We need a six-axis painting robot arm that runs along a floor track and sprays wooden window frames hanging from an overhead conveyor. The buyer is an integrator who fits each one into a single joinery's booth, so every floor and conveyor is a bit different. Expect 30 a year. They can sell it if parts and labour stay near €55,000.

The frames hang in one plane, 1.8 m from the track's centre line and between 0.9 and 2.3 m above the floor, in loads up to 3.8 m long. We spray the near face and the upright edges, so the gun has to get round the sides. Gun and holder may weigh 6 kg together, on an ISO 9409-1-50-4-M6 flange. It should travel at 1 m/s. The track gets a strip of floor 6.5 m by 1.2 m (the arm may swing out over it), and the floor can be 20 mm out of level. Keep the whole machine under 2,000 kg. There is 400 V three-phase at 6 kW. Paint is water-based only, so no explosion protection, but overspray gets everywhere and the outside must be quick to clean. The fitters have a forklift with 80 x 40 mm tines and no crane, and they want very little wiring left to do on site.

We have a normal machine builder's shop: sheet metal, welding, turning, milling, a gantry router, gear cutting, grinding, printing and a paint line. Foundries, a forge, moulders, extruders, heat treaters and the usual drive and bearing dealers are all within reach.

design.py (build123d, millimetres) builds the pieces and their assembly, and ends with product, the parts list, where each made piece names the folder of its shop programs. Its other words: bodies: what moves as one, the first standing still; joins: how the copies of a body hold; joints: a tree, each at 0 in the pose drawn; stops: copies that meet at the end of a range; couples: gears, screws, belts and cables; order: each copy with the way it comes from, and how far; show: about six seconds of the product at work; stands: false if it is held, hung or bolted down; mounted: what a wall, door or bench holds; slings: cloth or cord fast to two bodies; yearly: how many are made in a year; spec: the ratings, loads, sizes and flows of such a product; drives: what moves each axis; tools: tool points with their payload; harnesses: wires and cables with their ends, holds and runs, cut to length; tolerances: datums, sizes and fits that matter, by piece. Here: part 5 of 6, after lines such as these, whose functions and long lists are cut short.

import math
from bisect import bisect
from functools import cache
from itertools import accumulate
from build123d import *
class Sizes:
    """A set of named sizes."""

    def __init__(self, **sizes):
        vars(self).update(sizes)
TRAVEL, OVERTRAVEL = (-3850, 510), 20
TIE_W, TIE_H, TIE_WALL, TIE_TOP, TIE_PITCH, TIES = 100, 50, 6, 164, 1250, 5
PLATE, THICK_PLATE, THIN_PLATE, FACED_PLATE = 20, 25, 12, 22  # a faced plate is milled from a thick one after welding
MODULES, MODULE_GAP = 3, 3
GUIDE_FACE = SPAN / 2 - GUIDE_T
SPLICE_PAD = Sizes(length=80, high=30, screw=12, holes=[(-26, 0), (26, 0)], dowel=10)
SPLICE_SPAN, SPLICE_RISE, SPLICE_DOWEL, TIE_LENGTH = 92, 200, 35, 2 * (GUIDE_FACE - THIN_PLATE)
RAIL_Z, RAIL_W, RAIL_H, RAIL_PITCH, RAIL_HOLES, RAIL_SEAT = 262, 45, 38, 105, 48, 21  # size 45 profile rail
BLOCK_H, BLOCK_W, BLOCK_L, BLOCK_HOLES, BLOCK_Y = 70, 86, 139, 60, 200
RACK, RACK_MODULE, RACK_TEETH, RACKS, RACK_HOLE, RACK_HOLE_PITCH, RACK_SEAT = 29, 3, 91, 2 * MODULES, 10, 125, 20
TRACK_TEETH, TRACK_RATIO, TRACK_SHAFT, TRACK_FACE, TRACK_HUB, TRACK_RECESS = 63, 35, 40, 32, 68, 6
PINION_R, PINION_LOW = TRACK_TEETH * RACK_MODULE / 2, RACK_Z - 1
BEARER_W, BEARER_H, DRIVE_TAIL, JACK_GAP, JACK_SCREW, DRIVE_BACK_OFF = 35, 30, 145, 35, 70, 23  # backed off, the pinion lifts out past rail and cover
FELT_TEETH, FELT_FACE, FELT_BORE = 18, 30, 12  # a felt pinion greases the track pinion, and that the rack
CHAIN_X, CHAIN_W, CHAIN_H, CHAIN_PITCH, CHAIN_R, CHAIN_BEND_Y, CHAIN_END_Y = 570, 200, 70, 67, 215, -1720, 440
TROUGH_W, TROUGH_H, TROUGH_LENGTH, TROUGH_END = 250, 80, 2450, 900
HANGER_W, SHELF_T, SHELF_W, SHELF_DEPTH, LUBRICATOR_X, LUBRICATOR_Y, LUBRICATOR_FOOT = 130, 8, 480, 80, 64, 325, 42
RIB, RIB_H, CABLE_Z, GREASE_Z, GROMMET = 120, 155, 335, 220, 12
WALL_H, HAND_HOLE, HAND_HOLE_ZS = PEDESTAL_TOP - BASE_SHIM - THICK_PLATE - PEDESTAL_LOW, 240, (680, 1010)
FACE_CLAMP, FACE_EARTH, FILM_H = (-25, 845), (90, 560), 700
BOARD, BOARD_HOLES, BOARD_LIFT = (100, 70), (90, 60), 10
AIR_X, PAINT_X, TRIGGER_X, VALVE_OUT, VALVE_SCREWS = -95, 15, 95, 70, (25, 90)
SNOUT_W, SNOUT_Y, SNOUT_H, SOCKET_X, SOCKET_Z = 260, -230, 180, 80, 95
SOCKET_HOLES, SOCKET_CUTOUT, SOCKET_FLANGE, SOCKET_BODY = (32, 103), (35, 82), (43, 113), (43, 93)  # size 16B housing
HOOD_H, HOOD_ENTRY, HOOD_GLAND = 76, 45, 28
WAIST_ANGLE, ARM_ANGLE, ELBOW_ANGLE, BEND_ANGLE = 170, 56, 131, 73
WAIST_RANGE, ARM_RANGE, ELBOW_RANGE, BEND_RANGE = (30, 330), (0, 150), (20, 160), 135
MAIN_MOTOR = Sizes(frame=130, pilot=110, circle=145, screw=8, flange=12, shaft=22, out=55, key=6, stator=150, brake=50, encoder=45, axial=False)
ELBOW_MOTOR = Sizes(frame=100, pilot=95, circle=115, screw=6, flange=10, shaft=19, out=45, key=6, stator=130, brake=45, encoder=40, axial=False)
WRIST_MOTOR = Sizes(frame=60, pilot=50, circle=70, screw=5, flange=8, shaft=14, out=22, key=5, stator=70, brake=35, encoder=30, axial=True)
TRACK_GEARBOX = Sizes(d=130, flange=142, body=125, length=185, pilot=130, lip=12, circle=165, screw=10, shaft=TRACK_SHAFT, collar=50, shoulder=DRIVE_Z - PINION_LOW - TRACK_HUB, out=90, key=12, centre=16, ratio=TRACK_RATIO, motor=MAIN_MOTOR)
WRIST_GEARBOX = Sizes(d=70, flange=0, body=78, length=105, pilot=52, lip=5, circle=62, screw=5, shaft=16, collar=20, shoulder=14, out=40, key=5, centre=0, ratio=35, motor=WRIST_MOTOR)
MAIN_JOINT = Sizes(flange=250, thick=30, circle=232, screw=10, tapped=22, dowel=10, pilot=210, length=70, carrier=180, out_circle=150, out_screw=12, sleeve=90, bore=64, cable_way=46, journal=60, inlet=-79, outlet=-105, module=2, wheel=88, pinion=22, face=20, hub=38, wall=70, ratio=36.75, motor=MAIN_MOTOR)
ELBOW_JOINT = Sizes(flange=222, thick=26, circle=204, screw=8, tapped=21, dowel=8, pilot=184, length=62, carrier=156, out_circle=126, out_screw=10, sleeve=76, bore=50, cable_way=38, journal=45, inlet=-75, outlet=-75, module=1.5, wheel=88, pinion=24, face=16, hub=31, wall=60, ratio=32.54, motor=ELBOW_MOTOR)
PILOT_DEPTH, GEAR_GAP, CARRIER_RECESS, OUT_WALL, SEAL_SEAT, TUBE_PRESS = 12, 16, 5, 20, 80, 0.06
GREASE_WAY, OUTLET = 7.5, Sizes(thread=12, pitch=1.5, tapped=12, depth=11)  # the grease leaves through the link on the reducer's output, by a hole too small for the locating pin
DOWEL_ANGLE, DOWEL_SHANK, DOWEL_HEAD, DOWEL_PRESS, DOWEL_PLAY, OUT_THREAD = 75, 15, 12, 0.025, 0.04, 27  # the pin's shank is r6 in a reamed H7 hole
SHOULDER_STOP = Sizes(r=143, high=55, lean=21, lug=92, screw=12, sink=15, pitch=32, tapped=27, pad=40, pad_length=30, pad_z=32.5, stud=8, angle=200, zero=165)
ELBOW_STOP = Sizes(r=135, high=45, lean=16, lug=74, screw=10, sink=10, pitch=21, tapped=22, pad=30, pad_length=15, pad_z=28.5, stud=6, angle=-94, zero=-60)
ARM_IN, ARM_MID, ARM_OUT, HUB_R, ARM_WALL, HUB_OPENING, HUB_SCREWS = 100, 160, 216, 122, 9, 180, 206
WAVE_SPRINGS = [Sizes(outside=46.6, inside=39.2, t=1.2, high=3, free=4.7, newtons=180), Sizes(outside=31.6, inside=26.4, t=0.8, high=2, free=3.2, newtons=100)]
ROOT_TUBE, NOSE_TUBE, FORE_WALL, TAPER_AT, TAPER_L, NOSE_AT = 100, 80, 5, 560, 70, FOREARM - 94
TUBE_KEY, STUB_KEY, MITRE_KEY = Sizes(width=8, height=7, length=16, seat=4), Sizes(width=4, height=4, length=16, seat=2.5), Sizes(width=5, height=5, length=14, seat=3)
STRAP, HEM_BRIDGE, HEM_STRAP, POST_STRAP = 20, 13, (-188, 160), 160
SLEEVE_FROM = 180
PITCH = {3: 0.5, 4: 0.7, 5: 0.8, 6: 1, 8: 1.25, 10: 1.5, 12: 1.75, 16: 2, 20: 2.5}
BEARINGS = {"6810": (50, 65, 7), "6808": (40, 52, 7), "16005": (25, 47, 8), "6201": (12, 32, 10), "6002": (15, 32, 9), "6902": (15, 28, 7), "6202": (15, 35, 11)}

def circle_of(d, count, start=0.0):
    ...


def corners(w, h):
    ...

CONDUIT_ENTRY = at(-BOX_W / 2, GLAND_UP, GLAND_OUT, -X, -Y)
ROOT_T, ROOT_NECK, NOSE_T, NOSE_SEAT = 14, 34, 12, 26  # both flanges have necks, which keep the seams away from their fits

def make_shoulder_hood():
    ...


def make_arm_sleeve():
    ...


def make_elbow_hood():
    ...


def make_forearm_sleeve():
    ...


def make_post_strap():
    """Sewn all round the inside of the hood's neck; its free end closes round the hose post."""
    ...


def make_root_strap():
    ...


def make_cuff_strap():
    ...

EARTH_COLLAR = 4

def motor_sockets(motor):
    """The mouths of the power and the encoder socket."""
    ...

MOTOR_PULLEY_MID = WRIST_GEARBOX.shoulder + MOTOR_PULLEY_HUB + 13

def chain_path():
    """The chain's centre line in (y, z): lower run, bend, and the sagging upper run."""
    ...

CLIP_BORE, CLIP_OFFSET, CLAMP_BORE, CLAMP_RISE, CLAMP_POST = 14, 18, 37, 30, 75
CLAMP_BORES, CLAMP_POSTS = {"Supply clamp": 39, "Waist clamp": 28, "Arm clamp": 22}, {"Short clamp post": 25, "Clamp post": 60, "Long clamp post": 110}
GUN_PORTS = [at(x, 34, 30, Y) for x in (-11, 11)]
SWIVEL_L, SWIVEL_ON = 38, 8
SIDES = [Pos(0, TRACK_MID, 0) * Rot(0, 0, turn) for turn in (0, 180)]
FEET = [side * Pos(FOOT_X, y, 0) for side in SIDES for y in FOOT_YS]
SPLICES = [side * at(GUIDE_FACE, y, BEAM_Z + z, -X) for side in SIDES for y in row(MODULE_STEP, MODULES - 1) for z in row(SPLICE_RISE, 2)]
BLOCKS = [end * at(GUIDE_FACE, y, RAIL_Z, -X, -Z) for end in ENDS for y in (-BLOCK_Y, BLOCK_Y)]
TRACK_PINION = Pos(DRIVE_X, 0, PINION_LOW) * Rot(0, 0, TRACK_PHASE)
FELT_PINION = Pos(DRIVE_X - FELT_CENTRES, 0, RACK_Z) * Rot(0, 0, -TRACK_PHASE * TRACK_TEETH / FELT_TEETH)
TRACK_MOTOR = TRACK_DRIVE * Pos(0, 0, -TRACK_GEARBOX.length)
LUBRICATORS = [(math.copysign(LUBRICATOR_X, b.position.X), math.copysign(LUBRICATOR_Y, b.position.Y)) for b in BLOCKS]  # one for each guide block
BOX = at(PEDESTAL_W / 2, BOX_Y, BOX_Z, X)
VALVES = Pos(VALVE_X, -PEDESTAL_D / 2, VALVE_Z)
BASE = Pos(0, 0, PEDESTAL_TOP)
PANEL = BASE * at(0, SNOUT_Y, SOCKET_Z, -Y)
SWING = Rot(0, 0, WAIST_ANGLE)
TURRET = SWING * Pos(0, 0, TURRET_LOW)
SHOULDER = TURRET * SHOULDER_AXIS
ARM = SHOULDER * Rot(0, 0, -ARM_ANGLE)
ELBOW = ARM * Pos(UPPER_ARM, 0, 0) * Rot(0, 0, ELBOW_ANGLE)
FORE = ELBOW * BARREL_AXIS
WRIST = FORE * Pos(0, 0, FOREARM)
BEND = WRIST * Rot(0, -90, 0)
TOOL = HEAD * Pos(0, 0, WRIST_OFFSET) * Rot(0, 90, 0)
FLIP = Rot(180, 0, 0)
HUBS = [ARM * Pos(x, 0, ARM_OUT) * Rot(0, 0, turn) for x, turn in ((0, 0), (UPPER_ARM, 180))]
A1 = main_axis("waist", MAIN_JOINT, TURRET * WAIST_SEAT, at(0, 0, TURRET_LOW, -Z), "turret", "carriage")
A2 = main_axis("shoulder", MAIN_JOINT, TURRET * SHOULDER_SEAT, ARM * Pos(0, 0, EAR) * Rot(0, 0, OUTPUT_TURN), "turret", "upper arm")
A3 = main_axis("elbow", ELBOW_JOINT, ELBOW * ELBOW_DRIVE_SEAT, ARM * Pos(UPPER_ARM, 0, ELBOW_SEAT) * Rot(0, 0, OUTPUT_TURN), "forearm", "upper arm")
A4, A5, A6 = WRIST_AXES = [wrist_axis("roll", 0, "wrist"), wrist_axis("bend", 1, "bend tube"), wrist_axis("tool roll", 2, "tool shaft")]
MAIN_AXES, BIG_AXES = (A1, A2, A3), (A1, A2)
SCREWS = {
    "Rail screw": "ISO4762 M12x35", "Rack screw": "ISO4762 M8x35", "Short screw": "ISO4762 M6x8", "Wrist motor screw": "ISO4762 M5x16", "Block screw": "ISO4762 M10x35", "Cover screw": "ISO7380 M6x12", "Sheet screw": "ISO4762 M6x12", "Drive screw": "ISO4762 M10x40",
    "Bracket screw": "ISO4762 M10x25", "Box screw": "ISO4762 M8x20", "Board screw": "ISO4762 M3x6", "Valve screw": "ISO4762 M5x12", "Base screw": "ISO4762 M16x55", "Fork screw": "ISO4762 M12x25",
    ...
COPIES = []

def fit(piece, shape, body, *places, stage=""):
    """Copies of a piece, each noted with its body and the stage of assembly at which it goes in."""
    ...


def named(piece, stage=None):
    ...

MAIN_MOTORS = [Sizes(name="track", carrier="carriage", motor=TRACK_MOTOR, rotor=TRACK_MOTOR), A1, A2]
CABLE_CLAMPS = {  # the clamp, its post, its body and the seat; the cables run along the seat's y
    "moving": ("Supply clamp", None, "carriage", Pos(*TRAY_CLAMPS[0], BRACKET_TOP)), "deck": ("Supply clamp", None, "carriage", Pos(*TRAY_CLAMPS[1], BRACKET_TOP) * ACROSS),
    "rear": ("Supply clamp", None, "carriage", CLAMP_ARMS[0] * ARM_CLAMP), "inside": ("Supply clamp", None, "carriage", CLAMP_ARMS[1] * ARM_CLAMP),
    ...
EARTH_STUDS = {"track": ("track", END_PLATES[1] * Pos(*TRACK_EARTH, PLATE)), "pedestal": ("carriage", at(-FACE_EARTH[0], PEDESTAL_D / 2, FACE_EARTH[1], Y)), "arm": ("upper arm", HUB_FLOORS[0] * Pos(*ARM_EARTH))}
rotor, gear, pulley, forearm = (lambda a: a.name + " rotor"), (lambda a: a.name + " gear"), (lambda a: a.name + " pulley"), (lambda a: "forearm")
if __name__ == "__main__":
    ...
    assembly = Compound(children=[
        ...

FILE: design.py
        *fit("Post strap", make_post_strap(), "forearm", SWING),  # Post strap
        *fit("Root strap", make_root_strap(), "forearm", FORE * Pos(0, 0, SLEEVE_FROM + STRAP / 2)),  # Root strap
        *fit("Cuff strap", make_cuff_strap(), "forearm", FORE * Pos(0, 0, NOSE_AT - NOSE_T / 2)),  # Cuff strap
        *fit("Shoulder hood", make_shoulder_hood(), "turret", SWING),  # Shoulder hood
        *fit("Arm sleeve", make_arm_sleeve(), "upper arm", SWING),  # Arm sleeve
        *fit("Elbow hood", make_elbow_hood(), "forearm", SWING),  # Elbow hood
        *fit("Forearm sleeve", make_forearm_sleeve(), "forearm", FORE),  # Forearm sleeve
    ])


# ---------------------------------------------------------------- the product

def point(place, x=0, y=0, z=0):
    return [round(v, 3) for v in (place * Pos(x, y, z)).position]


def way(place, x=0, y=0, z=1):
    return [round(v, 6) for v in ((place * Pos(x, y, z)).position - place.position).normalized()]


def one(piece, stage):
    return "".join(named(piece, stage)[:1])


def thread(d, start, end, male=False, pitch=None):
    return {"male": male, "d": d, "pitch": pitch or PITCH[d], "from": list(start), "to": list(end)}


def tapped(d, points, start, end):
    return [thread(d, (*p, start), (*p, end)) for p in points]


def bought(name, material, finish, grams, *threads):
    return {"bought": name, "material": material, "finish": finish, "grams": grams, **({"threads": list(threads)} if threads else {})}


GREEN, BLACK, PALE, JERSEY = "#8fae6e paint", "#1c1c1e paint", "#d6d4c8 paint", "#a3c184 fabric"
S235, S355, SHEET, ALLOY, CASE_STEEL, ALUMINIUM = "mild steel S235", "structural steel S355", "steel DC01", "alloy steel 42CrMo4", "case-hardening steel 16MnCr5", "aluminium 6061-T6"
CONNECTOR = "heavy-duty connector set 16B: bulkhead socket with locking lever, high side-entry hood plug with M32 gland, 40 crimp contacts and leading PE, 500 V 16 A"
LINEAR_GUIDE = "profile rail and carriage 45, standard, 5040 long, two blocks, 77.6 kN"
FELT_SET = f"felt lubricating pinion, module {RACK_MODULE}, {FELT_TEETH} teeth, {FELT_FACE} wide, on a hollow axle with M10 stud"
MADE = [
    (S235, GREEN, "Beam, Beam cap, Cross tie, Brace, Guide bar, Rack ledge, Tie pad, Brace pad, Splice pad, Tie flange, Brace flange, Splice plate, End plate, Foot, Limit cam, Fork pocket"), (SHEET, "#a9bf8c paint", "Guide cover"), (S235, "zinc steel", "Anchor plate, Mounting plate, Valve bracket, Base cover"),
    (S235, "#6f6c66 paint", "Chain trough, Chain pad"), (S235, BLACK, "Deck, Block hanger, Cross plate, Buffer rib, Shelf, Shelf rib, Drive bearer, Jack bar, Drive plate, Chain bracket, Foot spacer, Pedestal foot, Pedestal face, Pedestal side, Gusset, Pedestal top, Clamp arm"),
    (SHEET, PALE, "Junction box, Box door"), ("foam", "black rubber", "Door gasket"), ("rubber NBR", "black rubber", "Hub gasket"), ("FR4", "green plastic", "Carriage board"), ("PET", "clear", "Splash film"),
    ("cast iron", GREEN, "Base"), ("ductile iron", GREEN, "Turret"), ("aluminium A356", GREEN, "Upper arm, Elbow housing"),
    (ALLOY, "steel", "Rack, Track pinion, Main centre gear, Elbow centre gear, Main pinion, Elbow pinion, Cross shaft, Stop pin"), (CASE_STEEL, "steel", "Bend drive gear, Bend spindle gear, Small mitre gear"),
    (S355, "steel", "Roll tube, Bend tube, Tool shaft, Roll stub, Bend stub, Tool stub, Gear stub, Main cable tube, Elbow cable tube, Cross spacer, Tool spacer"), (S355, PALE, "Wrist neck"), ("stainless steel 304", "stainless steel", "Seal sleeve, Block shim, Base shim, Drive gear shim, Spindle gear shim"),
    ("stainless steel 420", "stainless steel", "Tool flange"), ("aluminium 7075-T6", "aluminium", "Roll pulley, Bend pulley, Tool pulley"),
    (ALUMINIUM, GREEN, "Hub cover, Root flange, Root tube, Forearm taper, Nose tube, Nose flange, Hose boss"), (ALUMINIUM, "#5c665a paint", "Roll cartridge"), (ALUMINIUM, PALE, "Wrist case, Bend cartridge, Wrist head, Head cap, Head nose"),
    (ALUMINIUM, "aluminium", "Connector plate, Hem plate, Wrist drive plate, Hose post, Gun holder"), ("PETG", "#d0d2c4 plastic", "Belt guard"),
    (S355, "zinc steel", "Shoulder stop, Elbow stop"), ("acetal (POM)", "white plastic", "Main tube bush, Elbow tube bush")]
PIECES = {name: {"folder": name.lower().replace(" ", "_"), "material": material, "finish": finish} for material, finish, names in MADE for name in names.split(", ")}
PIECES |= {name: {"bought": size} for name, size in SCREWS.items()}
PIECES |= {
    "Levelling stud": {"bought": "ROD M20x120"}, "Levelling nut": {"bought": "ISO4032 M20"}, "Pedestal bolt": {"bought": "ISO4017 M20x70"}, "Pedestal washer": {"bought": "ISO7089 M20"},
    "Base dowel": {"bought": "ISO2338 12x40"}, "Splice dowel": {"bought": f"ISO2338 {SPLICE_PAD.dowel}x{SPLICE_DOWEL}"}, "Flange dowel": {"bought": "ISO2338 6x12"}, "Switch nut": {"bought": "ISO4035 M12x1"},
    "End bolt": {"bought": "ISO4017 M16x40"}, "Jack screw": {"bought": f"ISO4017 M10x{JACK_SCREW}"}, "Jack nut": {"bought": "ISO4032 M10"}, "Rack dowel": {"bought": "ISO2338 8x40"},
    "Pinion washer": bought("extra large washer ISO 7094 M16", "steel", "zinc steel", 87),
    "Stack nut": {"bought": "ISO7040 M8"}, "Drive washer": {"bought": "ISO7089 M10"}, "Post nut": {"bought": "ISO4032 M8"},
    "Stack washer": bought("hardened large washer ISO 7093 M8, 300 HV", "steel", "zinc steel", 6.3),
    "End washer": bought("large washer ISO 7093 M6", "steel", "zinc steel", 3),
    "Gearbox washer": bought("large washer ISO 7093 M5", "steel", "zinc steel", 1.5),
    "Lock nut": bought("bearing lock nut KM10 M50x1.5, self-locking", "steel", "blackened steel", 140, thread(50, (0, 0, 2), (0, 0, 11), pitch=1.5)),
    "Motor pulley": bought("timing pulley AT5, 30 teeth, flanged, bore 16 with keyway", "aluminium", "aluminium", 100, thread(5, (-22, 0, MOTOR_PULLEY_MID), (-WRIST_GEARBOX.shaft / 2, 0, MOTOR_PULLEY_MID))),
    "Wrist belt": bought("timing belt AT5, 450 long, 20 mm wide, steel cords", "TPU", "white rubber", 30),
    "Lip seal": bought("rotary shaft seal 55 x 68 x 8, FKM", "rubber FKM", "black rubber", 18),
    "Main tube seal": bought("rotary shaft seal 60 x 80 x 8, NBR", "rubber NBR", "black rubber", 30),
    "Elbow tube seal": bought("rotary shaft seal 45 x 80 x 8, NBR", "rubber NBR", "black rubber", 40),
    "Flange seal": bought("rotary shaft seal 20 x 35 x 7, FKM", "rubber FKM", "black rubber", 8),
    "Guide rail": bought(LINEAR_GUIDE, "bearing steel", "ground steel", 52400),
    "Guide block": bought(LINEAR_GUIDE, "bearing steel", "ground steel", 2730, *tapped(10, corners(BLOCK_HOLES, BLOCK_HOLES), BLOCK_H, BLOCK_H - 17)),
    "Track buffer": bought("hydraulic buffer 42 x 123, 600 J, M20 stud", "steel", "blackened steel", 900, thread(20, (0, 0, 0), (0, 0, -PLATE), True)),
    "Stop sleeve": bought("polyurethane buffer sleeve 54 x 30 x 40, 90 Shore A", "TPU", "black rubber", 75),
    "Main output dowel": bought("hardened diamond locating pin 10 x 27", "steel", "ground steel", 13), "Elbow output dowel": bought("hardened diamond locating pin 8 x 27", "steel", "ground steel", 8),
    "Main output washer": bought("hardened washer ISO 7089 M12, 300 HV", "steel", "zinc steel", 6), "Elbow output washer": bought("hardened washer ISO 7089 M10, 300 HV", "steel", "zinc steel", 3.6),
    "Edge guard": bought("self-adhesive edge trim for 12 mm plate, 200 long", "rubber EPDM", "black rubber", 25),
    "Hose swivel": bought("paint hose swivel M14x1.5, 350 bar", "stainless steel 316", "stainless steel", 55, thread(14, (0, 0, 0), (0, 0, SWIVEL_ON), pitch=1.5)),
    "Energy chain": bought("energy chain 65 x 200, bend radius 200, 5 m, with end brackets", "PA6-GF30", "#2b2b2b plastic", 19000),
    "Lubricator": bought("single-point grease lubricator 120 cm3, gas driven, on a foot with side outlet and M10 stud", "PA6", "#6b3a32 plastic", 260, thread(10, (0, 0, 0), (0, 0, -SHELF_T), True)),
    "Pinion lubricator": bought("single-point grease lubricator 120 cm3, gas driven, outlet through its M10 stud", "PA6", "#6b3a32 plastic", 260, thread(10, (0, 0, 0), (0, 0, -SHELF_T), True)),
    "Felt axle": bought(FELT_SET, "steel", "zinc steel", 120, thread(10, (0, 0, 0), (0, 0, -10), True)), "Felt pinion": bought(FELT_SET, "felt", "grey fabric", 25),
    "Snap ring": bought("flat snap ring SW 40, a retaining clip for shafts, 1.5 thick", "spring steel", "steel", 3.3) | {"flexible": True},
    "Limit switch": bought("inductive limit switch M12, PNP normally closed, 24 V, 4 mm range", "brass", "nickel", 30, thread(12, (0, 0, 0), (0, 0, 52), True, 1)),
    "Air regulator": bought("air regulator G1/4, 0.5 to 8 bar, with gauge", "aluminium", "aluminium", 420, *tapped(5, [(0, -27), (0, 27)], 0, 12)),
    "Paint regulator": bought("paint pressure regulator G1/4, 120 bar, with filter and ball valve", "stainless steel 316", "stainless steel", 1900, *tapped(5, [(0, -27), (0, 27)], 0, 12)),
    "Trigger valve": bought("3/2 solenoid valve G1/8, 24 V 2 W", "aluminium", "black plastic", 140, *tapped(5, [(0, -27), (0, 27)], 0, 12)),
    "Board spacer": bought("hexagon standoff M3 x 10, male and female", "brass", "nickel", 2, thread(3, (0, 0, 0), (0, 0, -5), True), thread(3, (0, 0, BOARD_LIFT), (0, 0, 3))),
    "Door spacer": bought("hexagon standoff M6 x 140, male and female", "steel", "zinc steel", 92, thread(6, (0, 0, 0), (0, 0, -6), True), thread(6, (0, 0, 140), (0, 0, 125))),
    "Short tie post": bought("hexagon standoff M6 x 60, male and female", "steel", "zinc steel", 40, thread(6, (0, 0, 0), (0, 0, -6), True), thread(6, (0, 0, 60), (0, 0, 45))),
    "Conduit post": bought("hexagon standoff M8 x 75, male and female", "steel", "zinc steel", 85, thread(8, (0, 0, 0), (0, 0, -16), True), thread(8, (0, 0, CLAMP_POST), (0, 0, CLAMP_POST - 20))),
    "Conduit clamp": bought("rubber-lined two-part pipe clamp 35 to 39 mm, M8 stud", "steel", "zinc steel", 70, thread(8, (0, 0, 0), (0, 0, -10), True)),
    "Earth stud": bought("earthing stud M6 with collar and serrated nut", "brass", "nickel", 10, thread(6, (0, 0, 0), (0, 0, -9), True)),
    "Grease nipple": bought("grease nipple DIN 71412 A M6", "steel", "zinc steel", 3, thread(6, (0, 0, 0), (0, 0, -6), True)),
    "Relief plug": bought("grease relief fitting M12x1.5 taper, opens at 0.1 bar", "steel", "zinc steel", 15, thread(OUTLET.thread, (0, 0, 0), (0, 0, -10), True, OUTLET.pitch)),
    "Cable grommet": bought("cable grommet, bore 5, for a 12 mm hole and wall", "rubber CR", "black rubber", 3),
    "Sealing washer": bought("bonded sealing washer M6", "steel", "zinc steel", 0.5),
    "Hose clip": bought("rubber-lined P-clip 14 mm for M6", "steel", "zinc steel", 12),
    "Cable gland": bought("cable gland M12x1.5, 3 to 6.5 mm", "PA6", "black plastic", 4, thread(12, (0, 0, 0), (0, 0, -8), True, 1.5)),
    "Gland nut": bought("gland lock nut M12x1.5", "PA6", "black plastic", 1, thread(12, (0, 0, 0), (0, 0, 4), pitch=1.5)),
    "Conduit gland": bought("conduit gland M50x1.5 with cable seal", "PA6", "black plastic", 80, thread(50, (0, 0, 0), (0, 0, -8), True, 1.5)),
    "Conduit nut": bought("gland lock nut M50x1.5", "PA6", "black plastic", 7, thread(50, (0, 0, 0), (0, 0, 6), pitch=1.5)),
    "Panel socket": bought(CONNECTOR, "aluminium", "aluminium", 190),
    "Hood plug": bought(CONNECTOR, "aluminium", "aluminium", 260),
    "Spray gun": bought("automatic airless spray gun, 120 bar, air triggered, for a 16 mm rod", "stainless steel 316", "stainless steel", 950, thread(8, (0, -25, 15), (0, -8, 15)),
                        thread(14, point(GUN_PORTS[0]), point(GUN_PORTS[0], z=-SWIVEL_ON), True, 1.5))}
PIECES |= {name: bought(f"parallel key DIN 6885 A {key.width} x {key.height} x {key.length}", "steel C45", "steel", grams) for name, key, grams in (("Parallel key", MITRE_KEY, 2.5), ("Tube key", TUBE_KEY, 7), ("Stub key", STUB_KEY, 2.7))}
PIECES |= {f"{name} wave spring": bought(f"nested two-turn wave spring washer {s.outside} x {s.inside}, {s.free} free, {s.newtons} N at {s.high}", "spring steel", "steel", grams) | {"flexible": True}
           for name, s, grams in zip(("Bend", "Tool"), WAVE_SPRINGS, (4.7, 1.5))}
PIECES |= {name: bought(f"shim ring DIN 988 {size}", "steel", "steel", grams)
           for name, size, grams in (("Hub shim", "15 x 21 x 1", 1.3), ("Hub spacer", "15 x 21 x 2", 2.7), ("Bend pulley shim", "25 x 35 x 1", 3.7), ("Tool pulley shim", "12 x 18 x 1", 1.1))}
PIECES |= {f"{name} buffer": bought(f"polyurethane buffer {stop.pad} x {stop.pad_length}, 90 Shore A, on a steel disc with M{stop.stud} stud", "TPU", "black rubber", grams, thread(stop.stud, (0, 0, 0), (0, 0, -stop.stud), True))
           for name, stop, grams in (("Shoulder", SHOULDER_STOP, 65), ("Elbow", ELBOW_STOP, 24))}
PIECES |= {name: bought(f"rubber-lined two-part pipe clamp {bore - 4} to {bore} mm, M8 stud", "steel", "zinc steel", 30 + bore, thread(8, (0, 0, 0), (0, 0, -10), True)) for name, bore in CLAMP_BORES.items()}
PIECES |= {name: bought(f"hexagon standoff M8 x {length}, male and female", "steel", "zinc steel", round(1.1 * length), thread(8, (0, 0, 0), (0, 0, -10), True), thread(8, (0, 0, length), (0, 0, length - 20)))
           for name, length in CLAMP_POSTS.items()}
PIECES |= {name: bought(f"washable lint-free stretch cover for paint robots, {name.lower()}", "fabric", finish, grams)
           for name, finish, grams in (("Shoulder hood", JERSEY, 330), ("Arm sleeve", JERSEY, 125), ("Elbow hood", JERSEY, 330), ("Forearm sleeve", "#76876c fabric", 80))}
STRAPS = [("Hem strap", "Hem plate", "Shoulder hood", "20 x 100"), ("Arm strap", "Upper arm", "Arm sleeve", "20 x 500"), ("Post strap", "Hose post", "Elbow hood", "20 x 500"),
          ("Root strap", "Root tube", "Forearm sleeve", "20 x 400"), ("Cuff strap", "Nose flange", "Forearm sleeve", "12 x 450")]
PIECES |= {band: bought(f"hook-and-loop strap, webbing band {size}", "fabric", "black fabric", int(size[-3:]) / 40) for band, _, _, size in STRAPS}
for size, (bore, outside, width) in BEARINGS.items():
    for race, share in (("outer", 0.7), ("inner", 0.3)):
        PIECES[f"Bearing {size} {race}"] = bought(f"sealed ball bearing {size}-2RS, {bore} x {outside} x {width}", "bearing steel", "ground steel", round(0.0044 * share * width * (outside ** 2 - bore ** 2)))
for kind, rating, grams in (("Main", "130 mm, 400 V 3 kW, 9.5 N m, 3000 rpm, 24 V brake 16 N m", 11000), ("Elbow", "100 mm, 400 V 1.2 kW, 4 N m, 3000 rpm, 24 V brake 8 N m", 6000), ("Wrist", "60 mm, 400 V 200 W, 0.64 N m, 3000 rpm, 24 V brake 0.7 N m", 1400)):
    for part, share in (("stator", 0.6), ("rotor", 0.2), ("brake", 0.15), ("encoder", 0.05)):
        PIECES[f"{kind} motor {part}"] = bought(f"servo motor {rating}, multi-turn absolute encoder, IP65", "steel", "steel" if part == "rotor" else BLACK, share * grams)
for kind, box, grams in (("Track", TRACK_GEARBOX, 17000), ("Wrist", WRIST_GEARBOX, 1800)):
    name = f"planetary gearbox {box.flange or box.d} mm, {box.ratio}:1"
    PIECES[f"{kind} gearbox housing"] = bought(name, "steel", "aluminium", 0.6 * grams, *tapped(box.screw, circle_of(box.circle, 4, 45), 0, -2.4 * box.screw),
                                               *tapped(box.motor.screw, circle_of(box.motor.circle, 4, 45), -box.length, 2.4 * box.motor.screw - box.length))
    PIECES[f"{kind} gearbox output"] = bought(name, "steel", "steel", 0.38 * grams, *tapped(box.centre, [(0, 0)] if box.centre else [], box.out, box.out - 2.25 * box.centre))
    PIECES[f"{kind} gearbox input"] = bought(name, "steel", "steel", 0.02 * grams)

for kind, j, rating, grams in (("Main", MAIN_JOINT, "size 120, 1176 N m", 20000), ("Elbow", ELBOW_JOINT, "size 50, 490 N m", 14600)):
    name = f"hollow cycloidal reducer {rating}, {j.ratio}:1, with main bearings, seals and a grease port in its output"
    PIECES[f"{kind} reducer case"] = bought(name, "steel", "blackened steel", 0.55 * grams)
    PIECES[f"{kind} reducer output"] = bought(name, "steel", "steel", 0.41 * grams, *tapped(j.out_screw, circle_of(j.out_circle, 12), j.length, j.length - OUT_THREAD))
    PIECES[f"{kind} reducer input"] = bought(name, "steel", "steel", 0.04 * grams, *tapped(5, circle_of(j.sleeve - 12, 6), -GEAR_GAP - 3, 11 - GEAR_GAP))


def pairs(first, second, how):
    return [[a, b, how] for a in named(first) for b in named(second)]


def shared(first, second, how):
    """The copies of first, dealt out in turn to those of second."""
    many, few = named(first), named(second)
    return [[a, few[k * len(few) // len(many)], how] for k, a in enumerate(many)]


# Steel is MAG welded; the forearm and the wrist's three tubes are TIG welded, and the tubes' seams dressed flush.
# The track's modules and ties, the carriage and the forearm's nose are milled after welding, each lying flat on the router; the tubes are welded in a jig to within 0.8 of their length, and their journals ground.
# Each program is written for its own piece of the weldment, from the side that the spindle reaches it
JOINS = [
    *[[c.name, one("Beam", c.stage), "weld"] for c in COPIES if c.stage.startswith("module") and c.piece != "Beam"],
    *shared("Tie flange", "Cross tie", "weld"), *shared("Brace flange", "Brace", "weld"), ["Limit cam-1", "Cross tie-1", "weld"], ["Limit cam-2", f"Cross tie-{TIES}", "weld"],
    *pairs("Block hanger", "Deck", "weld"), *pairs("Cross plate", "Deck", "weld"), *pairs("Jack bar", "Drive bearer", "weld"), *shared("Shelf", "Cross plate", "weld"),
    *[[f"Block hanger-{k}", f"{tie}-{1 if block.position.Y < 0 else 2}", "weld"] for k, block in enumerate(BLOCKS, 1) for tie in ("Cross plate", "Drive bearer")],
    *pairs("Buffer rib", "Deck", "weld"), *shared("Buffer rib", "Cross plate", "weld"), *shared("Shelf rib", "Cross plate", "weld"), *shared("Shelf rib", "Shelf", "weld"), ["Chain pad-1", "Chain trough-1", "weld"],
    *[j for wall in ("Pedestal face", "Pedestal side") for end in ("Pedestal foot", "Pedestal top") for j in pairs(wall, end, "weld")], *pairs("Pedestal face", "Pedestal side", "weld"),
    *pairs("Gusset", "Pedestal foot", "weld"), *shared("Gusset", "Pedestal side", "weld"),
    ["Clamp arm-1", "Pedestal face-2", "weld"], ["Clamp arm-2", "Pedestal face-2", "weld"], ["Hose boss-1", "Root tube-1", "weld"], ["Hose boss-2", "Nose tube-1", "weld"],
    ["Root flange-1", "Root tube-1", "weld"], ["Root tube-1", "Forearm taper-1", "weld"], ["Forearm taper-1", "Nose tube-1", "weld"], ["Nose tube-1", "Nose flange-1", "weld"],
    *[[tube + "-1", end + "-1", "weld"] for tube, *ends in (("Roll tube", "Roll stub", "Wrist neck"), ("Bend tube", "Bend stub", "Bend drive gear"), ("Tool shaft", "Tool stub", "Gear stub")) for end in ends],
    *pairs("Main cable tube", "Turret", "press"), ["Elbow cable tube-1", "Elbow housing-1", "press"], *pairs("Base dowel", "Pedestal top", "press"), ["Flange dowel-1", "Tool flange-1", "press"],
    *shared("Main tube bush", "Main cable tube", "snap"), *pairs("Elbow tube bush", "Elbow cable tube", "snap"), ["Stop pin-1", "Turret-1", "press"], ["Stop sleeve-1", "Stop pin-1", "press"],
    *[[f"{axis} pulley-1", f"{axis} stub-1", "clamp"] for axis in ("Roll", "Bend", "Tool")], ["Snap ring-1", "Roll stub-1", "snap"], *shared("Splice dowel", "Splice pad", "press"),
    *shared("Rack dowel", "Rack ledge", "press"), ["Main output dowel-1", "Base-1", "press"], ["Main output dowel-2", "Upper arm-1", "press"], ["Elbow output dowel-1", "Upper arm-1", "press"],
    # Seals and bearing rings are drawn at their nominal sizes; their grip comes from the seats' tolerances
    ["Main tube seal-1", "Base-1", "press"], ["Main tube seal-2", "Upper arm-1", "press"], ["Elbow tube seal-1", "Upper arm-1", "press"],
    ["Lip seal-1", "Roll cartridge-1", "press"], ["Lip seal-2", "Bend cartridge-1", "press"], ["Flange seal-1", "Head nose-1", "press"],
    ["Bearing 6808 inner-2", "Roll stub-1", "press"], ["Bearing 6808 inner-1", "Bend drive gear-1", "press"],
    ["Bearing 6002 outer-1", "Bend drive gear-1", "press"], ["Bearing 6002 inner-1", "Gear stub-1", "press"],
    *pairs("Bearing 6902 outer", "Bend spindle gear", "press"), *pairs("Bearing 6902 inner", "Cross shaft", "press"), *pairs("Bearing 6202 outer", "Head nose", "press"),
    *pairs("Bearing 6202 inner", "Tool flange", "press"), *[[f"Bearing 6810 {race}-{k}", seats[k > 2], "press"] for race, seats in (("outer", ("Roll cartridge-1", "Bend cartridge-1")), ("inner", ("Wrist neck-1", "Bend spindle gear-1"))) for k in (1, 2, 3, 4)],
    ["Splash film-1", "Pedestal face-1", "glue"],  # held by masking tape, and thrown away when soiled
    ["Edge guard-1", "Pedestal face-2", "glue"], ["Edge guard-2", "Pedestal face-1", "glue"], ["Door gasket-1", "Box door-1", "glue"], ["Shoulder hood-1", "Arm sleeve-1", "sew"], ["Elbow hood-1", "Arm sleeve-1", "sew"],
    *[join for band, seat, cover, _ in STRAPS for join in pairs(band, seat, "tie") + pairs(band, cover, "sew")]]


def hinge(name, on, moves, place, limits=None):
    return {"name": name, "type": "hinge", "on": on, "moves": moves, "at": point(place), "axis": way(place), **({"range": list(limits)} if limits else {})}


def spinner(body, on, place):
    return hinge(body, on, body, place)


def couple(follows, drive, ratio, first, second, **more):
    return {"follows": follows, "drive": drive, **({"ratio": ratio} if ratio else {}), "between": [first, second], **more}


JOINTS = [
    {"name": "track", "type": "slide", "on": "track", "moves": "carriage", "at": [0, 0, RAIL_Z], "axis": [0, 1, 0], "range": [TRAVEL[0] - OVERTRAVEL, TRAVEL[1] + OVERTRAVEL], "flexes": "Energy chain-1"},
    hinge("waist", "carriage", "turret", TURRET, [a - WAIST_ANGLE for a in WAIST_RANGE]),
    hinge("shoulder", "turret", "upper arm", A2.seat, [ARM_ANGLE - a for a in ARM_RANGE[::-1]]),
    hinge("elbow", "upper arm", "forearm", A3.seat, [a - ELBOW_ANGLE for a in ELBOW_RANGE]),
    # To spare the hoses, painting programs keep roll and tool roll together within one turn
    hinge("roll", "forearm", "wrist", WRIST, (-360, 360)), hinge("bend", "wrist", "head", BEND, (BEND_ANGLE - BEND_RANGE, BEND_ANGLE + BEND_RANGE)), hinge("tool roll", "head", "tool", TOOL, (-360, 360)),
    spinner("track pinion", "carriage", TRACK_PINION), spinner("track rotor", "carriage", TRACK_MOTOR * FLIP), spinner("felt pinion", "carriage", FELT_PINION),
    spinner("bend tube", "wrist", WRIST), spinner("tool shaft", "bend tube", WRIST), spinner("cross shaft", "head", BEND)]
COUPLES = [
    couple("track pinion", "track", -math.degrees(1 / PINION_R), "Track pinion-1", "Rack-5"),  # it runs on all six racks in turn
    couple("felt pinion", "track pinion", -TRACK_TEETH / FELT_TEETH, "Felt pinion-1", "Track pinion-1"),
    couple("track rotor", "track pinion", TRACK_RATIO, "Track gearbox input-1", "Track gearbox output-1", unit=True),
    couple("bend tube", "bend", 1, "Bend drive gear-1", "Bend spindle gear-1"),
    couple("cross shaft", "tool roll", 1, "Small mitre gear-3", "Small mitre gear-4"), couple("tool shaft", "cross shaft", 1, "Small mitre gear-1", "Small mitre gear-2")]
for a, kind, sense in zip(MAIN_AXES, ("Main", "Main", "Elbow"), (-1, -1, 1)):
    JOINTS += [spinner(gear(a), a.carrier, a.seat), spinner(rotor(a), a.carrier, a.motor)]
    COUPLES += [couple(gear(a), a.name, sense * a.joint.ratio, one(f"{kind} reducer input", a.name), one(f"{kind} reducer output", a.name), unit=True),
                couple(rotor(a), gear(a), -a.joint.wheel / a.joint.pinion, one(f"{kind} pinion", a.name), one(f"{kind} centre gear", a.name))]
for a, wheel in zip(WRIST_AXES, ("Roll pulley-1", "Bend pulley-1", "Tool pulley-1")):
    JOINTS += [spinner(pulley(a), "forearm", a.gearbox * FLIP), spinner(rotor(a), "forearm", a.motor * FLIP)]
    COUPLES += [couple(pulley(a), a.tube if a.level else a.name, None, one("Motor pulley", a.name), wheel, belt=one("Wrist belt", a.name)),
                couple(rotor(a), pulley(a), WRIST_GEARBOX.ratio, one("Wrist gearbox input", a.name), one("Wrist gearbox output", a.name), unit=True)]


def put(pieces, stage=None, come=1, travel=300):
    """Steps for these pieces or copies; come is a direction, or 1 or -1 for each copy's own z."""
    steps = {}
    for c in COPIES:
        if (c.piece in pieces.split(", ") or c.name in pieces.split(", ")) and stage in (None, c.stage):
            steps.setdefault(tuple(way(c.place, z=come) if come in (1, -1) else come), []).append(c.name)
    return [{"put": names, "from": list(side), "travel": travel} for side, names in steps.items()]


def singly(steps):
    return [step | {"put": [name]} for step in steps for name in step["put"]]


def group(name, come, *steps, travel=600):
    return [{"group": name, "steps": [s for part in steps for s in part]}, {"put": ["@" + name], "from": list(come), "travel": travel}]


def unit(kind, parts, stage, come):
    return put(", ".join(f"{kind} {part}" for part in parts.split()), stage, come)


def bearing(size, stage, come, travel=200):
    return put(f"Bearing {size} outer, Bearing {size} inner", stage, come, travel)


def key_in(stage, piece="Parallel key"):
    return put(piece, stage, next((way(c.place, 1, 0, 0) for c in COPIES if c.piece == piece and c.stage == stage), 1), 6)


def mitre_on(stage):
    """A small mitre gear over its key, and its end screw."""
    return put("Small mitre gear", stage, -1) + put("End washer", stage) + put("Sheet screw", stage)


def shim_and_key(stage):
    return put("Hub shim", stage, -1) + key_in(stage)


def clamp_on(*stages):
    return [step for stage in stages for piece in CABLE_CLAMPS[stage][1::-1] if piece for step in put(piece, stage, travel=12)]


def hub_clamp(stage, hub):
    """Through a hub's opening, and then aside onto its post."""
    moves = [(0, 0, 12), (-40, 0, 0), (0, 0, 120)]
    return put("Short clamp post", stage, travel=120) + [{"put": named("Arm clamp", stage), "path": [point(Pos(-hub.position) * hub, *move) for move in moves]}]


def buffered_stop(kind, body, come):
    return group(f"{body} stop", come, put(f"{kind} stop", body), put(f"{kind} buffer"), travel=100) + put(f"{kind} stop screw", body)


def output_flange(a, kind):
    return [step for piece in ("output washer", "output screw") for step in put(f"{kind} {piece}", a.name)]


def joint_reducer(a, kind):
    return (put(f"{kind} cable tube", a.name) + put(f"{kind} tube bush", a.name, travel=30) + group(a.name + " reducer", way(a.seat), unit(f"{kind} reducer", "case output input", a.name, way(a.seat)), put(f"{kind} centre gear", a.name, -1), put("Gear screw", a.name))
            + put(f"{kind} case screw", a.name) + put("Grease nipple", a.name, travel=30))


def joint_motor(a, kind, screw):
    return group(a.name + " motor", way(a.seat, z=-1), unit(f"{kind} motor", MOTOR_PARTS, a.name, way(a.seat)), put(f"{kind} pinion", a.name), put("Hub set screw", a.name)) + put(screw, a.name)


def wrist_motor(a):
    return (group(a.name + " gearmotor", FORWARD, unit("Wrist gearbox", "housing output input", a.name, FORWARD), unit("Wrist motor", MOTOR_PARTS, a.name, FORWARD), put("Wrist motor screw", a.name))
            + put("Gearbox washer", a.name) + put("Gearbox bolt", a.name) + put("Motor pulley", a.name) + put("Hub set screw", a.name))


def belt_drive(a, key, wheel):
    # The slack belt goes over the flanged motor pulley first and the plain pulley slides into it; the gearbox is then drawn out along its slot
    return key_in(a.name, key) + [{"put": named("Wrist belt", a.name), "in_place": "wound"}] + put(wheel, come=-1)


def track_module(k, come):
    stage = f"module {k}"
    return group(stage, come, put("Beam", stage), put("Tie pad, Brace pad, Splice pad", stage), put("Rack ledge", stage, [-1, 0, 0]), put("Guide bar", stage), put("Foot", stage, -1), put("Beam cap", stage))


def track_side(side):
    """The middle module, its splice plates, and the two end modules."""
    middle, out, plates = side * MODULES + 2, way(SIDES[side], 1, 0, 0), len(SPLICES) // 2
    return group(f"side {side + 1}", out, track_module(middle, UP), put(", ".join(named("Splice plate")[side * plates:][:plates])), track_module(middle - 1, out), track_module(middle + 1, out))


def flanged(bar, flange, come, extras):
    """Each tie or brace, welded to its two flanges."""
    return [step for k, name in enumerate(named(bar), 1) for step in group(name.lower(), come, put(name), put(f"{flange}-{2 * k - 1}, {flange}-{2 * k}", come=-1), put(extras.get(k, "")))]


MOTOR_PARTS, UP, DOWN = "stator rotor brake encoder", [0, 0, 1], [0, 0, -1]
FORWARD, BACKWARD, OUTWARD, INWARD = way(FORE), way(FORE, z=-1), way(ARM), way(ARM, z=-1)
# Socket head screws are class 12.9; those in or on aluminium are tightened only as class 8.8 (M5 5.5, M6 9.5, M8 23, M10 46, M12 79 N m).
# Set screws and the screws of carriage, arm and wrist go in with medium thread lock.
# Motor, reducer and wrist flanges get liquid sealant. Each reducer is filled through its nipple, with the relief plug out, until fresh grease leaves on the output side; the wrist is packed with grease.
# The roll pulley is clamped 2 off the drive plate. The stack nut then closes the gap behind it to 1 and the bend pulley is clamped, and likewise the tool pulley; the clamp screws get 8 N m.
# The wave springs so hold bend tube and tool shaft back on their seats in the wrist, with three times their weight and more.
# Each arm axis is zeroed with a gauge pin in its pair of reamed holes, the track on a limit switch. The interlocked booth is the guard.
# The robot is not explosion protected: it is for water-based, non-flammable coatings and cleaners only.
# The arm is built, wired and tested on a stand, and goes onto the pedestal whole.
ARM_ORDER = [
    group("waist", UP, put("Turret"), joint_reducer(A1, "Main"), joint_reducer(A2, "Main"), group("waist stop", DOWN, put("Stop pin"), put("Stop sleeve", come=-1)), buffered_stop("Shoulder", "turret", OUTWARD),
          joint_motor(A1, "Main", "Main motor screw"), joint_motor(A2, "Main", "Main motor screw"),
          group("base", DOWN, put("Base"), put("Main output dowel", "waist"), put("Main tube seal", "waist", -1), put("Relief plug", "waist", travel=30)), output_flange(A1, "Main"), clamp_on("base"), put("Fork pocket-1", come=[1, 0, 0]), put("Fork pocket-2", come=[-1, 0, 0]), put("Fork screw", travel=110)),
    put("Hem plate", come=way(TURRET, -1, 0, 0)), put("Plate screw", "hem"), put("Short tie post", "hem", travel=12), clamp_on("ear", "turret"),
    group("upper arm", OUTWARD, put("Upper arm"), put("Main output dowel-2, Elbow output dowel"), put("Shoulder stop, Elbow stop", "upper arm"), put("Shoulder stop screw, Elbow stop screw", "upper arm"), put("Earth stud", "arm"),
          put("Main tube seal-2, Elbow tube seal", come=-1), put("Relief plug-2, Relief plug-3", travel=30)), output_flange(A2, "Main"),
    group("elbow", INWARD, put("Elbow housing"), joint_reducer(A3, "Elbow"), buffered_stop("Elbow", "forearm", OUTWARD), joint_motor(A3, "Elbow", "Flange screw"), clamp_on("elbow"),
          group("wrist drive", BACKWARD, put("Wrist drive plate"), put("Hose post", come=-1), put("Post screw"), *map(wrist_motor, WRIST_AXES[::-1])), put("Drive plate screw")),
    output_flange(A3, "Elbow"), *map(hub_clamp, ("shoulder", "arm"), HUBS),
    group("forearm", FORWARD, *map(put, ("Root flange", "Root tube", "Forearm taper", "Nose tube", "Nose flange", "Hose boss"))), singly(put("Forearm screw", travel=60)),
    group("wrist", FORWARD, put("Wrist neck"), put("Roll tube", come=-1), put("Roll stub", come=-1),
          group("bend tube", FORWARD, put("Bend tube"), put("Bend drive gear, Bend stub", come=-1), put("Drive gear shim", come=-1, travel=1400), bearing("6808", "neck", -1, 1400), travel=1500),
          group("tool shaft", FORWARD, put("Tool shaft"), put("Gear stub, Tool stub", come=-1), bearing("6002", "neck", 1), shim_and_key("shaft"), mitre_on("shaft"), travel=1500),
          put("Wrist case", come=FORWARD), put("Flange screw", "neck"),
          group("roll cartridge", BACKWARD, put("Roll cartridge"), bearing("6810", "roll rear", -1), bearing("6810", "roll front", 1), put("Lip seal", "roll"), travel=1500), put("Lock nut", travel=1500),
          bearing("6808", "plate", -1), put("Snap ring", come=-1),
          group("bend cartridge", OUTWARD, put("Bend cartridge"), group("bend spindle", INWARD, put("Bend spindle gear"), put("Spindle gear shim"), bearing("6810", "bend rear", 1)),
                bearing("6810", "bend front", 1), put("Lip seal", "bend"), put("Seal sleeve"),
                bearing("6902", "near", -1), put("Cross spacer"), bearing("6902", "far", 1), group("cross shaft", INWARD, put("Cross shaft"), shim_and_key("near"), mitre_on("near"))),
          put("Wrist screw", "cartridge"), put("Hub spacer"), shim_and_key("far"), put("Wrist head", come=OUTWARD), put("Wrist screw", "head"), mitre_on("far"), put("Head cap"), put("Cap screw"),
          group("tool spindle", way(TOOL), put("Head nose"), bearing("6202", "rear", -1), put("Tool spacer"), bearing("6202", "front", 1), put("Flange seal"), put("Tool flange"), shim_and_key("flange"), mitre_on("flange")),
          put("Wrist screw", "nose", travel=25), travel=1500),
    singly(put("Flange screw", "nose", travel=60)), belt_drive(A4, "Tube key", "Roll pulley"), put("Clamp screw", "roll", travel=60),
    put("Bend wave spring"), bearing("16005", "roll", -1), put("Bend pulley shim", come=-1), belt_drive(A5, "Tube key", "Bend pulley"),
    put("Tool wave spring"), bearing("6201", "bend", -1), put("Tool pulley shim", come=-1), belt_drive(A6, "Stub key", "Tool pulley"),
    put("Stack washer"), put("Stack nut"), put("Clamp screw-2, Clamp screw-3", travel=60),
    put("Belt guard", come=-1), put("Guard screw"), put("Hub gasket"),
    put("Hub cover"), put("Plate screw", "hubs"),
    group("connector plate", way(PANEL), *map(put, ("Connector plate", "Panel socket", "Socket screw", "Conduit post", "Post nut", "Conduit clamp"))), put("Plate screw", "base"),
    put("Base cover", come=-1), put("Cover screw", "base")]
ORDER = [step for part in (
    put("Anchor plate"), put("Levelling stud"), put("Levelling nut", "under"),
    group("track frame", UP, track_side(0), flanged("Cross tie", "Tie flange", [-1, 0, 0], {1: "Limit cam-1", TIES: "Limit cam-2"}), track_side(1), put("Splice screw, Tie screw", travel=50), put("Splice dowel", travel=50),
          flanged("Brace", "Brace flange", DOWN, {}), put("Brace screw", travel=50)),
    [{"put": [nut], "path": [[0, 0, 26], [-35 * way(foot, 1, 0, 0)[0], 0, 0], [0, 0, 400]]} for nut, foot in zip(named("Levelling nut", "over"), FEET)],
    put("Rack", come=[-1, 0, 0], travel=150), put("Rack screw", travel=60), put("Rack dowel", travel=60), put("Guide rail", travel=150), put("Rail screw", travel=100), put("Guide cover"), put("Cover screw", "track"),
    group("carriage", [0, 1, 0], put("Deck"), put("Block hanger", come=DOWN), put("Cross plate"), put("Shelf, Buffer rib, Drive bearer", come=DOWN), put("Jack bar"),
          put("Shelf rib-1, Shelf rib-2", come=[0, -1, 0]), put("Shelf rib-3, Shelf rib-4", come=[0, 1, 0]), put("Cable grommet", travel=20),
          put("Block shim", come=-1), put("Guide block", come=-1), put("Block screw", travel=45),
          [{"put": [name], "path": [[0, 0, 20], [0, math.copysign(150, y), 0]]} for name, (_, y) in zip(named("Lubricator"), LUBRICATORS)], put("Limit switch", come=-1), put("Switch nut", travel=60), travel=1400),
    put("End plate"), put("End bolt", "frame"), put("Track buffer"), put("Earth stud", "track"),
    group("track drive", UP, put("Drive plate"), unit("Track gearbox", "housing output input", "track", UP), put("Drive screw", "gearbox"), unit("Felt", "axle pinion", None, DOWN),
          put("Track pinion", come=-1), put("Pinion washer"), put("End bolt", "pinion"), unit("Main motor", MOTOR_PARTS, "track", UP), put("Main motor screw", "track"))[:1],
    [{"put": ["@track drive"], "path": [[-DRIVE_BACK_OFF, 0, 0], [0, 0, 600]]}],
    put("Jack nut", travel=20), put("Jack screw", travel=80), put("Drive washer"), put("Drive screw", "plate"), [{"put": named("Pinion lubricator"), "path": [[0, 0, 20], [-60, 0, 0], [0, 0, 500]]}],
    # The chain is unrolled into its trough
    put("Chain trough"), put("Chain pad"), put("Chain bracket"), put("Bracket screw"), [{"put": ["Energy chain-1"], "in_place": "threaded"}], put("Sheet screw", "chain"), clamp_on("moving", "deck"),
    put("Foot spacer"), group("pedestal", UP, put("Pedestal foot"), put("Pedestal side", come=UP), put("Pedestal face"), put("Gusset, Clamp arm", come=UP, travel=700), put("Pedestal top"), put("Base dowel"),
          put("Edge guard", come=UP, travel=30), clamp_on("rear", "inside"), [{"put": named("Supply clamp", "pedestal"), "path": [[0, 40, 0], [0, 0, HAND_HOLE_ZS[1] - FACE_CLAMP[1]], [0, -300, 0]]}]),
    put("Pedestal washer"), put("Pedestal bolt"), put("Earth stud", "pedestal"),
    put("Base shim"), group("arm", UP, *ARM_ORDER), singly(put("Base screw", travel=172)),
    put("Flange dowel"), put("Gun holder"), put("Flange screw", "tool"), put("Spray gun"), put("Large set screw", "gun"), put("Hose swivel"),
    put("Valve bracket", come=[0, -1, 0]), put("Sheet screw", "valves"), put("Air regulator, Paint regulator, Trigger valve", travel=115), put("Valve screw", travel=20),
    *map(put, ("Junction box", "Mounting plate", "Box screw", "Cable gland, Conduit gland")), put("Gland nut, Conduit nut", travel=20), *map(put, ("Board spacer", "Carriage board", "Board screw", "Door spacer", "Hood plug")),
    group("door", [1, 0, 0], put("Box door"), put("Door gasket", come=-1)), put("Sealing washer"), put("Cover screw", "door"), put("Splash film", come=[0, -1, 0]),
    # The cover is pulled over the arm and strapped
    [{"put": [name], "in_place": "tied"} for name in (*[s[0] + "-1" for s in STRAPS], "Forearm sleeve-1")], put("Hose clip", travel=60), put("Short screw", "clips", travel=60),
    [{"put": [name], "in_place": "tied"} for name in ("Shoulder hood-1", "Arm sleeve-1", "Elbow hood-1")],
) for step in part]

# Supply rails, all from the controller cabinet outside the booth, through the energy chain:
#   400 V from seven servo drives, with safe torque off on the stop circuit. Each drive limits its current to the peak torque of its axis:
#     track, waist and shoulder 5.5 A (14 A peak), elbow 2.7 A (8 A), roll 0.5 A (0.51 A), bend 0.36 A (0.45 A), tool roll 0.13 A (0.19 A)
#   24 V 5 A for the brakes, one output in each drive; 10 V 0.1 A and an RS-485 pair for each encoder, from its drive
#   24 V 0.5 A for the carriage board, which feeds both limit switches (to two controller inputs) and switches the trigger valve (from one output)
#   24 V 0.25 A for the trigger valve alone, through two contacts of the safety relay: emergency stop or an open booth door vents the trigger, and the gun's spring shuts it
# The arm's six motors and brakes pass the left base connector, its encoders the right one; the track motor has two cables of its own.
# Each motor has its own earth core on its plug's leading contact, and so has the power connector's shell; track, pedestal and upper arm are earthed at studs. Breakers and drives in the cabinet protect the cables.
# The controller caps the machine's total draw at 6 kW. From the trough's end the cables run on to the cabinet, at each booth's length, and end there in plugs.
POWER_CORES = [("U", "black"), ("V", "black"), ("W", "black"), ("PE", "green-yellow"), ("BRAKE+", "red"), ("BRAKE-", "blue")]
POWER_PINS = {"M23 6": "126345", "M17 7": "123745"}  # the earth contact is the third of an M23 5+PE and the seventh of an M17 6+PE
ENCODER_CORES = [("+10V", "brown"), ("DATA+", "white"), ("0V", "blue"), ("DATA-", "black")]
CONTROL_CORES = [("24V_IN", "brown", 0.15), ("GND", "blue", 0.15), ("LIMIT1", "black", 0.01), ("LIMIT2", "white", 0.01), ("GUN", "grey", 0.01), ("STOP_24V", "orange", 0.09)]
MOTORS = [Sizes(name=a.name, place=a.motor, kind=kind, sizes=motor, plug=plug, mm2=mm2, amps=amps, first=k) for k, (a, kind, motor, plug, mm2, amps) in enumerate([
    *[(a, "Main", MAIN_MOTOR, "M23 6", 1, 5.5) for a in BIG_AXES], (A3, "Elbow", ELBOW_MOTOR, "M17 7", 0.5, 2.7), *[(a, "Wrist", WRIST_MOTOR, "M17 7", 0.5, 0.5) for a in WRIST_AXES], (MAIN_MOTORS[0], "Main", MAIN_MOTOR, "M23 6", 1.5, 5.5)])]
ARM_MOTORS, TRACK_SERVO = MOTORS[:-1], MOTORS[-1]
PAINT_HOSE, AIR_HOSE = {"kind": "PTFE paint hose, flex, white", "d": 8}, {"kind": "PU air hose, flex, white", "d": 6}  # the paint hose is wire-braided and conductive, for 200 bar


def motor_ends(*motors):
    return {f"{m.name} {use}": {"on": one(f"{m.kind} motor {part}", m.name), "by": plug, "at": point(m.place * socket), "out": way(m.place * socket), "keyed": "labels and lead lengths"}
            for m in motors for use, part, plug, socket in zip(("power", "encoder"), ("stator", "stator" if m.sizes.axial else "encoder"), (m.plug, "M12 4"), motor_sockets(m.sizes))}


def power_cores(m, first=0):
    return [[f"{m.name} {net}", str(6 * first + k), POWER_PINS[m.plug][k - 1], colour, m.amps if k < 4 else 0.6 * (k > 4)] for k, (net, colour) in enumerate(POWER_CORES, 1)]


def encoder_cores(m, first=0):
    return [[f"{m.name} {net}", str(4 * first + k), str(k), colour, 0.1] for k, (net, colour) in enumerate(ENCODER_CORES, 1)]


def hold(frame, spot, along, **how):
    return {**how, "at": point(frame, *spot), "along": way(frame, *along)}


def end_on(copy, by, frame, spot, out, **more):
    return {"on": copy, "by": by, "at": point(frame, *spot), "out": way(frame, *out), **more}


def run(frame, *via, **how):
    via = [point(frame, *v) if isinstance(v, tuple) else v for v in via]
    return {"via": via, **how} if how else via


def clamp_holds(*stages, **how):
    return {c.stage: hold(c.place, (0, 0, CLAMP_RISE), (0, 1, 0), by=c.name, **how) for c in COPIES if c.piece in CLAMP_BORES and c.stage in stages}


def gland_hold(copy, place):
    return hold(BOX * place, (0, 0, 8), (0, 0, 1), by=copy)


def earth_end(stage, out, **more):
    place = EARTH_STUDS[stage][1]
    return end_on(one("Earth stud", stage), "ring M6", place, (0, 0, EARTH_COLLAR), out, row=way(place), **more)


def grease_line(k, x, y):
    """From a lubricator to its own guide block."""
    side, end = math.copysign(1, x), math.copysign(1, y)
    return {"name": f"Grease {k}", "after": f"Lubricator-{len(LUBRICATORS)}", "runs": [run(FLOOR, "outlet", 205, (side * 140, end * 338, 232), (side * 205, end * 332, 255), "block")],
            "ends": {"outlet": end_on(f"Lubricator-{k}", "fitting", FLOOR, (x + side * LUBRICATOR_FOOT / 2, y, GREASE_Z), (side, 0, 0)),
                     "block": end_on(f"Guide block-{k}", "fitting", FLOOR, (side * (GUIDE_FACE - BLOCK_H + 12), end * (BLOCK_Y + BLOCK_L / 2), RAIL_Z), (0, end, 0))},
            "cables": [{"kind": "PA grease hose, white", "d": 4, "from": "outlet", "to": "block"}]}


FLOOR, CHAIN_END = Pos(), Pos(CHAIN_X, CHAIN_END_Y)
HARNESSES = [
    {"name": "Arm", "after": "Belt guard-1",
     "ends": {"earth": earth_end("arm", (1, 0.3, 0), after=one("Earth stud", "arm")), **motor_ends(*ARM_MOTORS), **{use: end_on("Connector plate-1", "heavy-duty 40", PANEL, (x, 0, -10), (0, 0, -1), drawn=f"Panel socket-{k}", fitted_in_place=True, amps=16, keyed="coding pins")
                                            for k, use, x in ((1, "power", -SOCKET_X), (2, "encoders", SOCKET_X))}},
     "holds": {**clamp_holds("base", after=one("Waist clamp", "base")), **clamp_holds("turret", "ear", "shoulder", "arm", "elbow"),
               "turret fork": hold(SWING, (80, -195, 1558), (1, 0.1, -0.15)), "wrist fork": hold(SWING, (885, -175, 2430), (1, 0, 0.2))},
     # The waist's slack lies in a loop inside the base. Each joint's clamps are closed at the middle of its range.
     "runs": [run(BASE, "power", 180, "base"), run(BASE, "encoders", 280, (40, -150, 95), (-40, -135, 90), "base", cover="ties"),
              run(BASE, "base", 745, (-92, 35, 72), (-45, 100, 50), (20, 95, 38), (35, 35, 55), (0, 0, 130), (0, 0, 300), "turret", cover="sleeve"),
              run(SWING, "turret", 345, (-10, -185, 1610), (5, -195, 1690), (15, -125, 1660), "waist power"), run(SWING, "turret", 265, (-15, -170, 1650), (-12, -140, 1725), "waist encoder"),
              run(SWING, "turret", 165, (15, -175, 1585), "turret fork", cover="sleeve"),
              run(SWING, "turret fork", 160, (130, -185, 1565), (152, -170, 1610), "shoulder power"), run(SWING, "turret fork", 200, (135, -220, 1570), (140, -258, 1630), "shoulder encoder"),
              run(SWING, "turret fork", 175, (165, -185, 1538), "ear", cover="sleeve"),
              run(SHOULDER, "ear", 470, (0, 25, -155), (0, 0, -40), (0, 0, 110), "shoulder", cover="sleeve"), run(ARM, "shoulder", 925, (300, 0, ARM_MID), (750, 0, ARM_MID), "arm", cover="sleeve"),
              run(ARM, "shoulder", 160, (105, -15, 178), (70, -45, 160), "earth"),
              run(ELBOW, "arm", 470, (0, 0, 110), (0, 0, -25), (22, 3, -135), "elbow", cover="sleeve"),
              run(SWING, "elbow", 365, (825, -170, 2410), (800, -155, 2362), (755, -110, 2385), (758, -110, 2460), "elbow power"), run(SWING, "elbow", 190, "elbow encoder"),
              run(SWING, "elbow", 100, "wrist fork", cover="sleeve"),
              *[["wrist fork", length, f"{a.name} {use}"] for a, lengths in zip(WRIST_AXES, ((275, 300), (170, 200), (135, 150))) for use, length in zip(("power", "encoder"), lengths)]],
     "wires": [["arm PE", "power.PE", "earth.1", "2.5 mm2 flex 600 V green-yellow"]],
     "cables": [*[{"kind": f"6x{m.mm2} screened robot cable, 600 V", "from": "power", "to": f"{m.name} power", "cores": power_cores(m, m.first)} for m in ARM_MOTORS],
                *[{"kind": "4x0.14 screened robot cable", "from": "encoders", "to": f"{m.name} encoder", "cores": encoder_cores(m, m.first)} for m in ARM_MOTORS]]},
    {"name": "Supply", "after": "Hood plug-1",
     "ends": {"cabinet": {"by": "open", "at": [CHAIN_X, TROUGH_END, 28], "out": [0, -1, 0]}, "control": {"board": "Carriage board-1", "ref": "J1", "fitted_in_place": True}, **motor_ends(TRACK_SERVO), "earth": earth_end("pedestal", (0, 1, 0)),
              **{use: end_on(f"Panel socket-{k}", "heavy-duty 40", PANEL, (x, -SOCKET_BODY[1] / 2 - HOOD_GLAND, 34 + HOOD_ENTRY), (0, -1, 0), drawn=f"Hood plug-{k}", fitted_in_place=True, amps=16, keyed="coding pins") for k, use, x in ((1, "power", -SOCKET_X), (2, "encoders", SOCKET_X))},
              "paint": end_on("Paint regulator-1", "fitting", VALVES, (PAINT_X, -VALVE_OUT, -112), (0, 0, -1)), "air": end_on("Air regulator-1", "fitting", VALVES, (AIR_X - 22, -VALVE_OUT, 23), (-1, 0, 0))},
     "holds": {"fixed": hold(CHAIN_END, (0, 60, 3 + CHAIN_H / 2), (0, -1, 0), tie="Energy chain-1"), **clamp_holds("moving", "deck", "rear", "inside", "pedestal"),
               "conduit": hold(FLOOR, (300, 690, 540), (-0.6, -0.75, 0.3)), "front": hold(FLOOR, (-45, -250, 990), (-0.25, -0.7, 0.7)), "box": gland_hold("Conduit gland-1", CONDUIT_ENTRY * Pos(0, 0, 20))},
     "runs": [run(FLOOR, "cabinet", 405, "fixed", cover="ties"), run(FLOOR, "fixed", 5185, *[(CHAIN_X, p.X, p.Y) for p in chain_path().positions([k / 60 for k in range(1, 60)])], "moving"),
              run(FLOOR, "moving", 325, (512, 662, 515), "deck", cover="ties"), run(FLOOR, "deck", 540, (100, 660, 555), "rear", cover="ties"), run(FLOOR, "rear", 495, (0, 220, 590), "inside", cover="ties"),
              run(FLOOR, "inside", 360, (-12, -145, 660), "pedestal", cover="ties"), ["pedestal", 170, "front"],
              ["deck", 85, "conduit"], run(FLOOR, "conduit", 1580, (275, 600, 560), (290, 480, 560), (310, 280, 530), (365, -120, 500), (330, -310, 600), (305, -335, 930), "box", cover="conduit 36"), ["box", 215, "control"],
              ["rear", 290, "earth"], run(FLOOR, "inside", 505, (-20, -120, 570), (40, -190, 575), (95, -145, 592), "track power"), run(FLOOR, "inside", 275, (30, -120, 620), (75, -115, 685), "track encoder"),
              ["front", 265, "power"], run(FLOOR, "front", 340, (-40, -320, 1070), (45, -320, 1140), "encoders", cover="grey sleeve"),
              run(FLOOR, "front", 410, (-40, -350, 1000), (40, -345, 900), (100, -310, 865), "paint"), run(FLOOR, "front", 150, (-55, -305, 1040), "air")],
     "wires": [["PE", "cabinet.PE", "earth.1", "6 mm2 flex 600 V green-yellow"]],
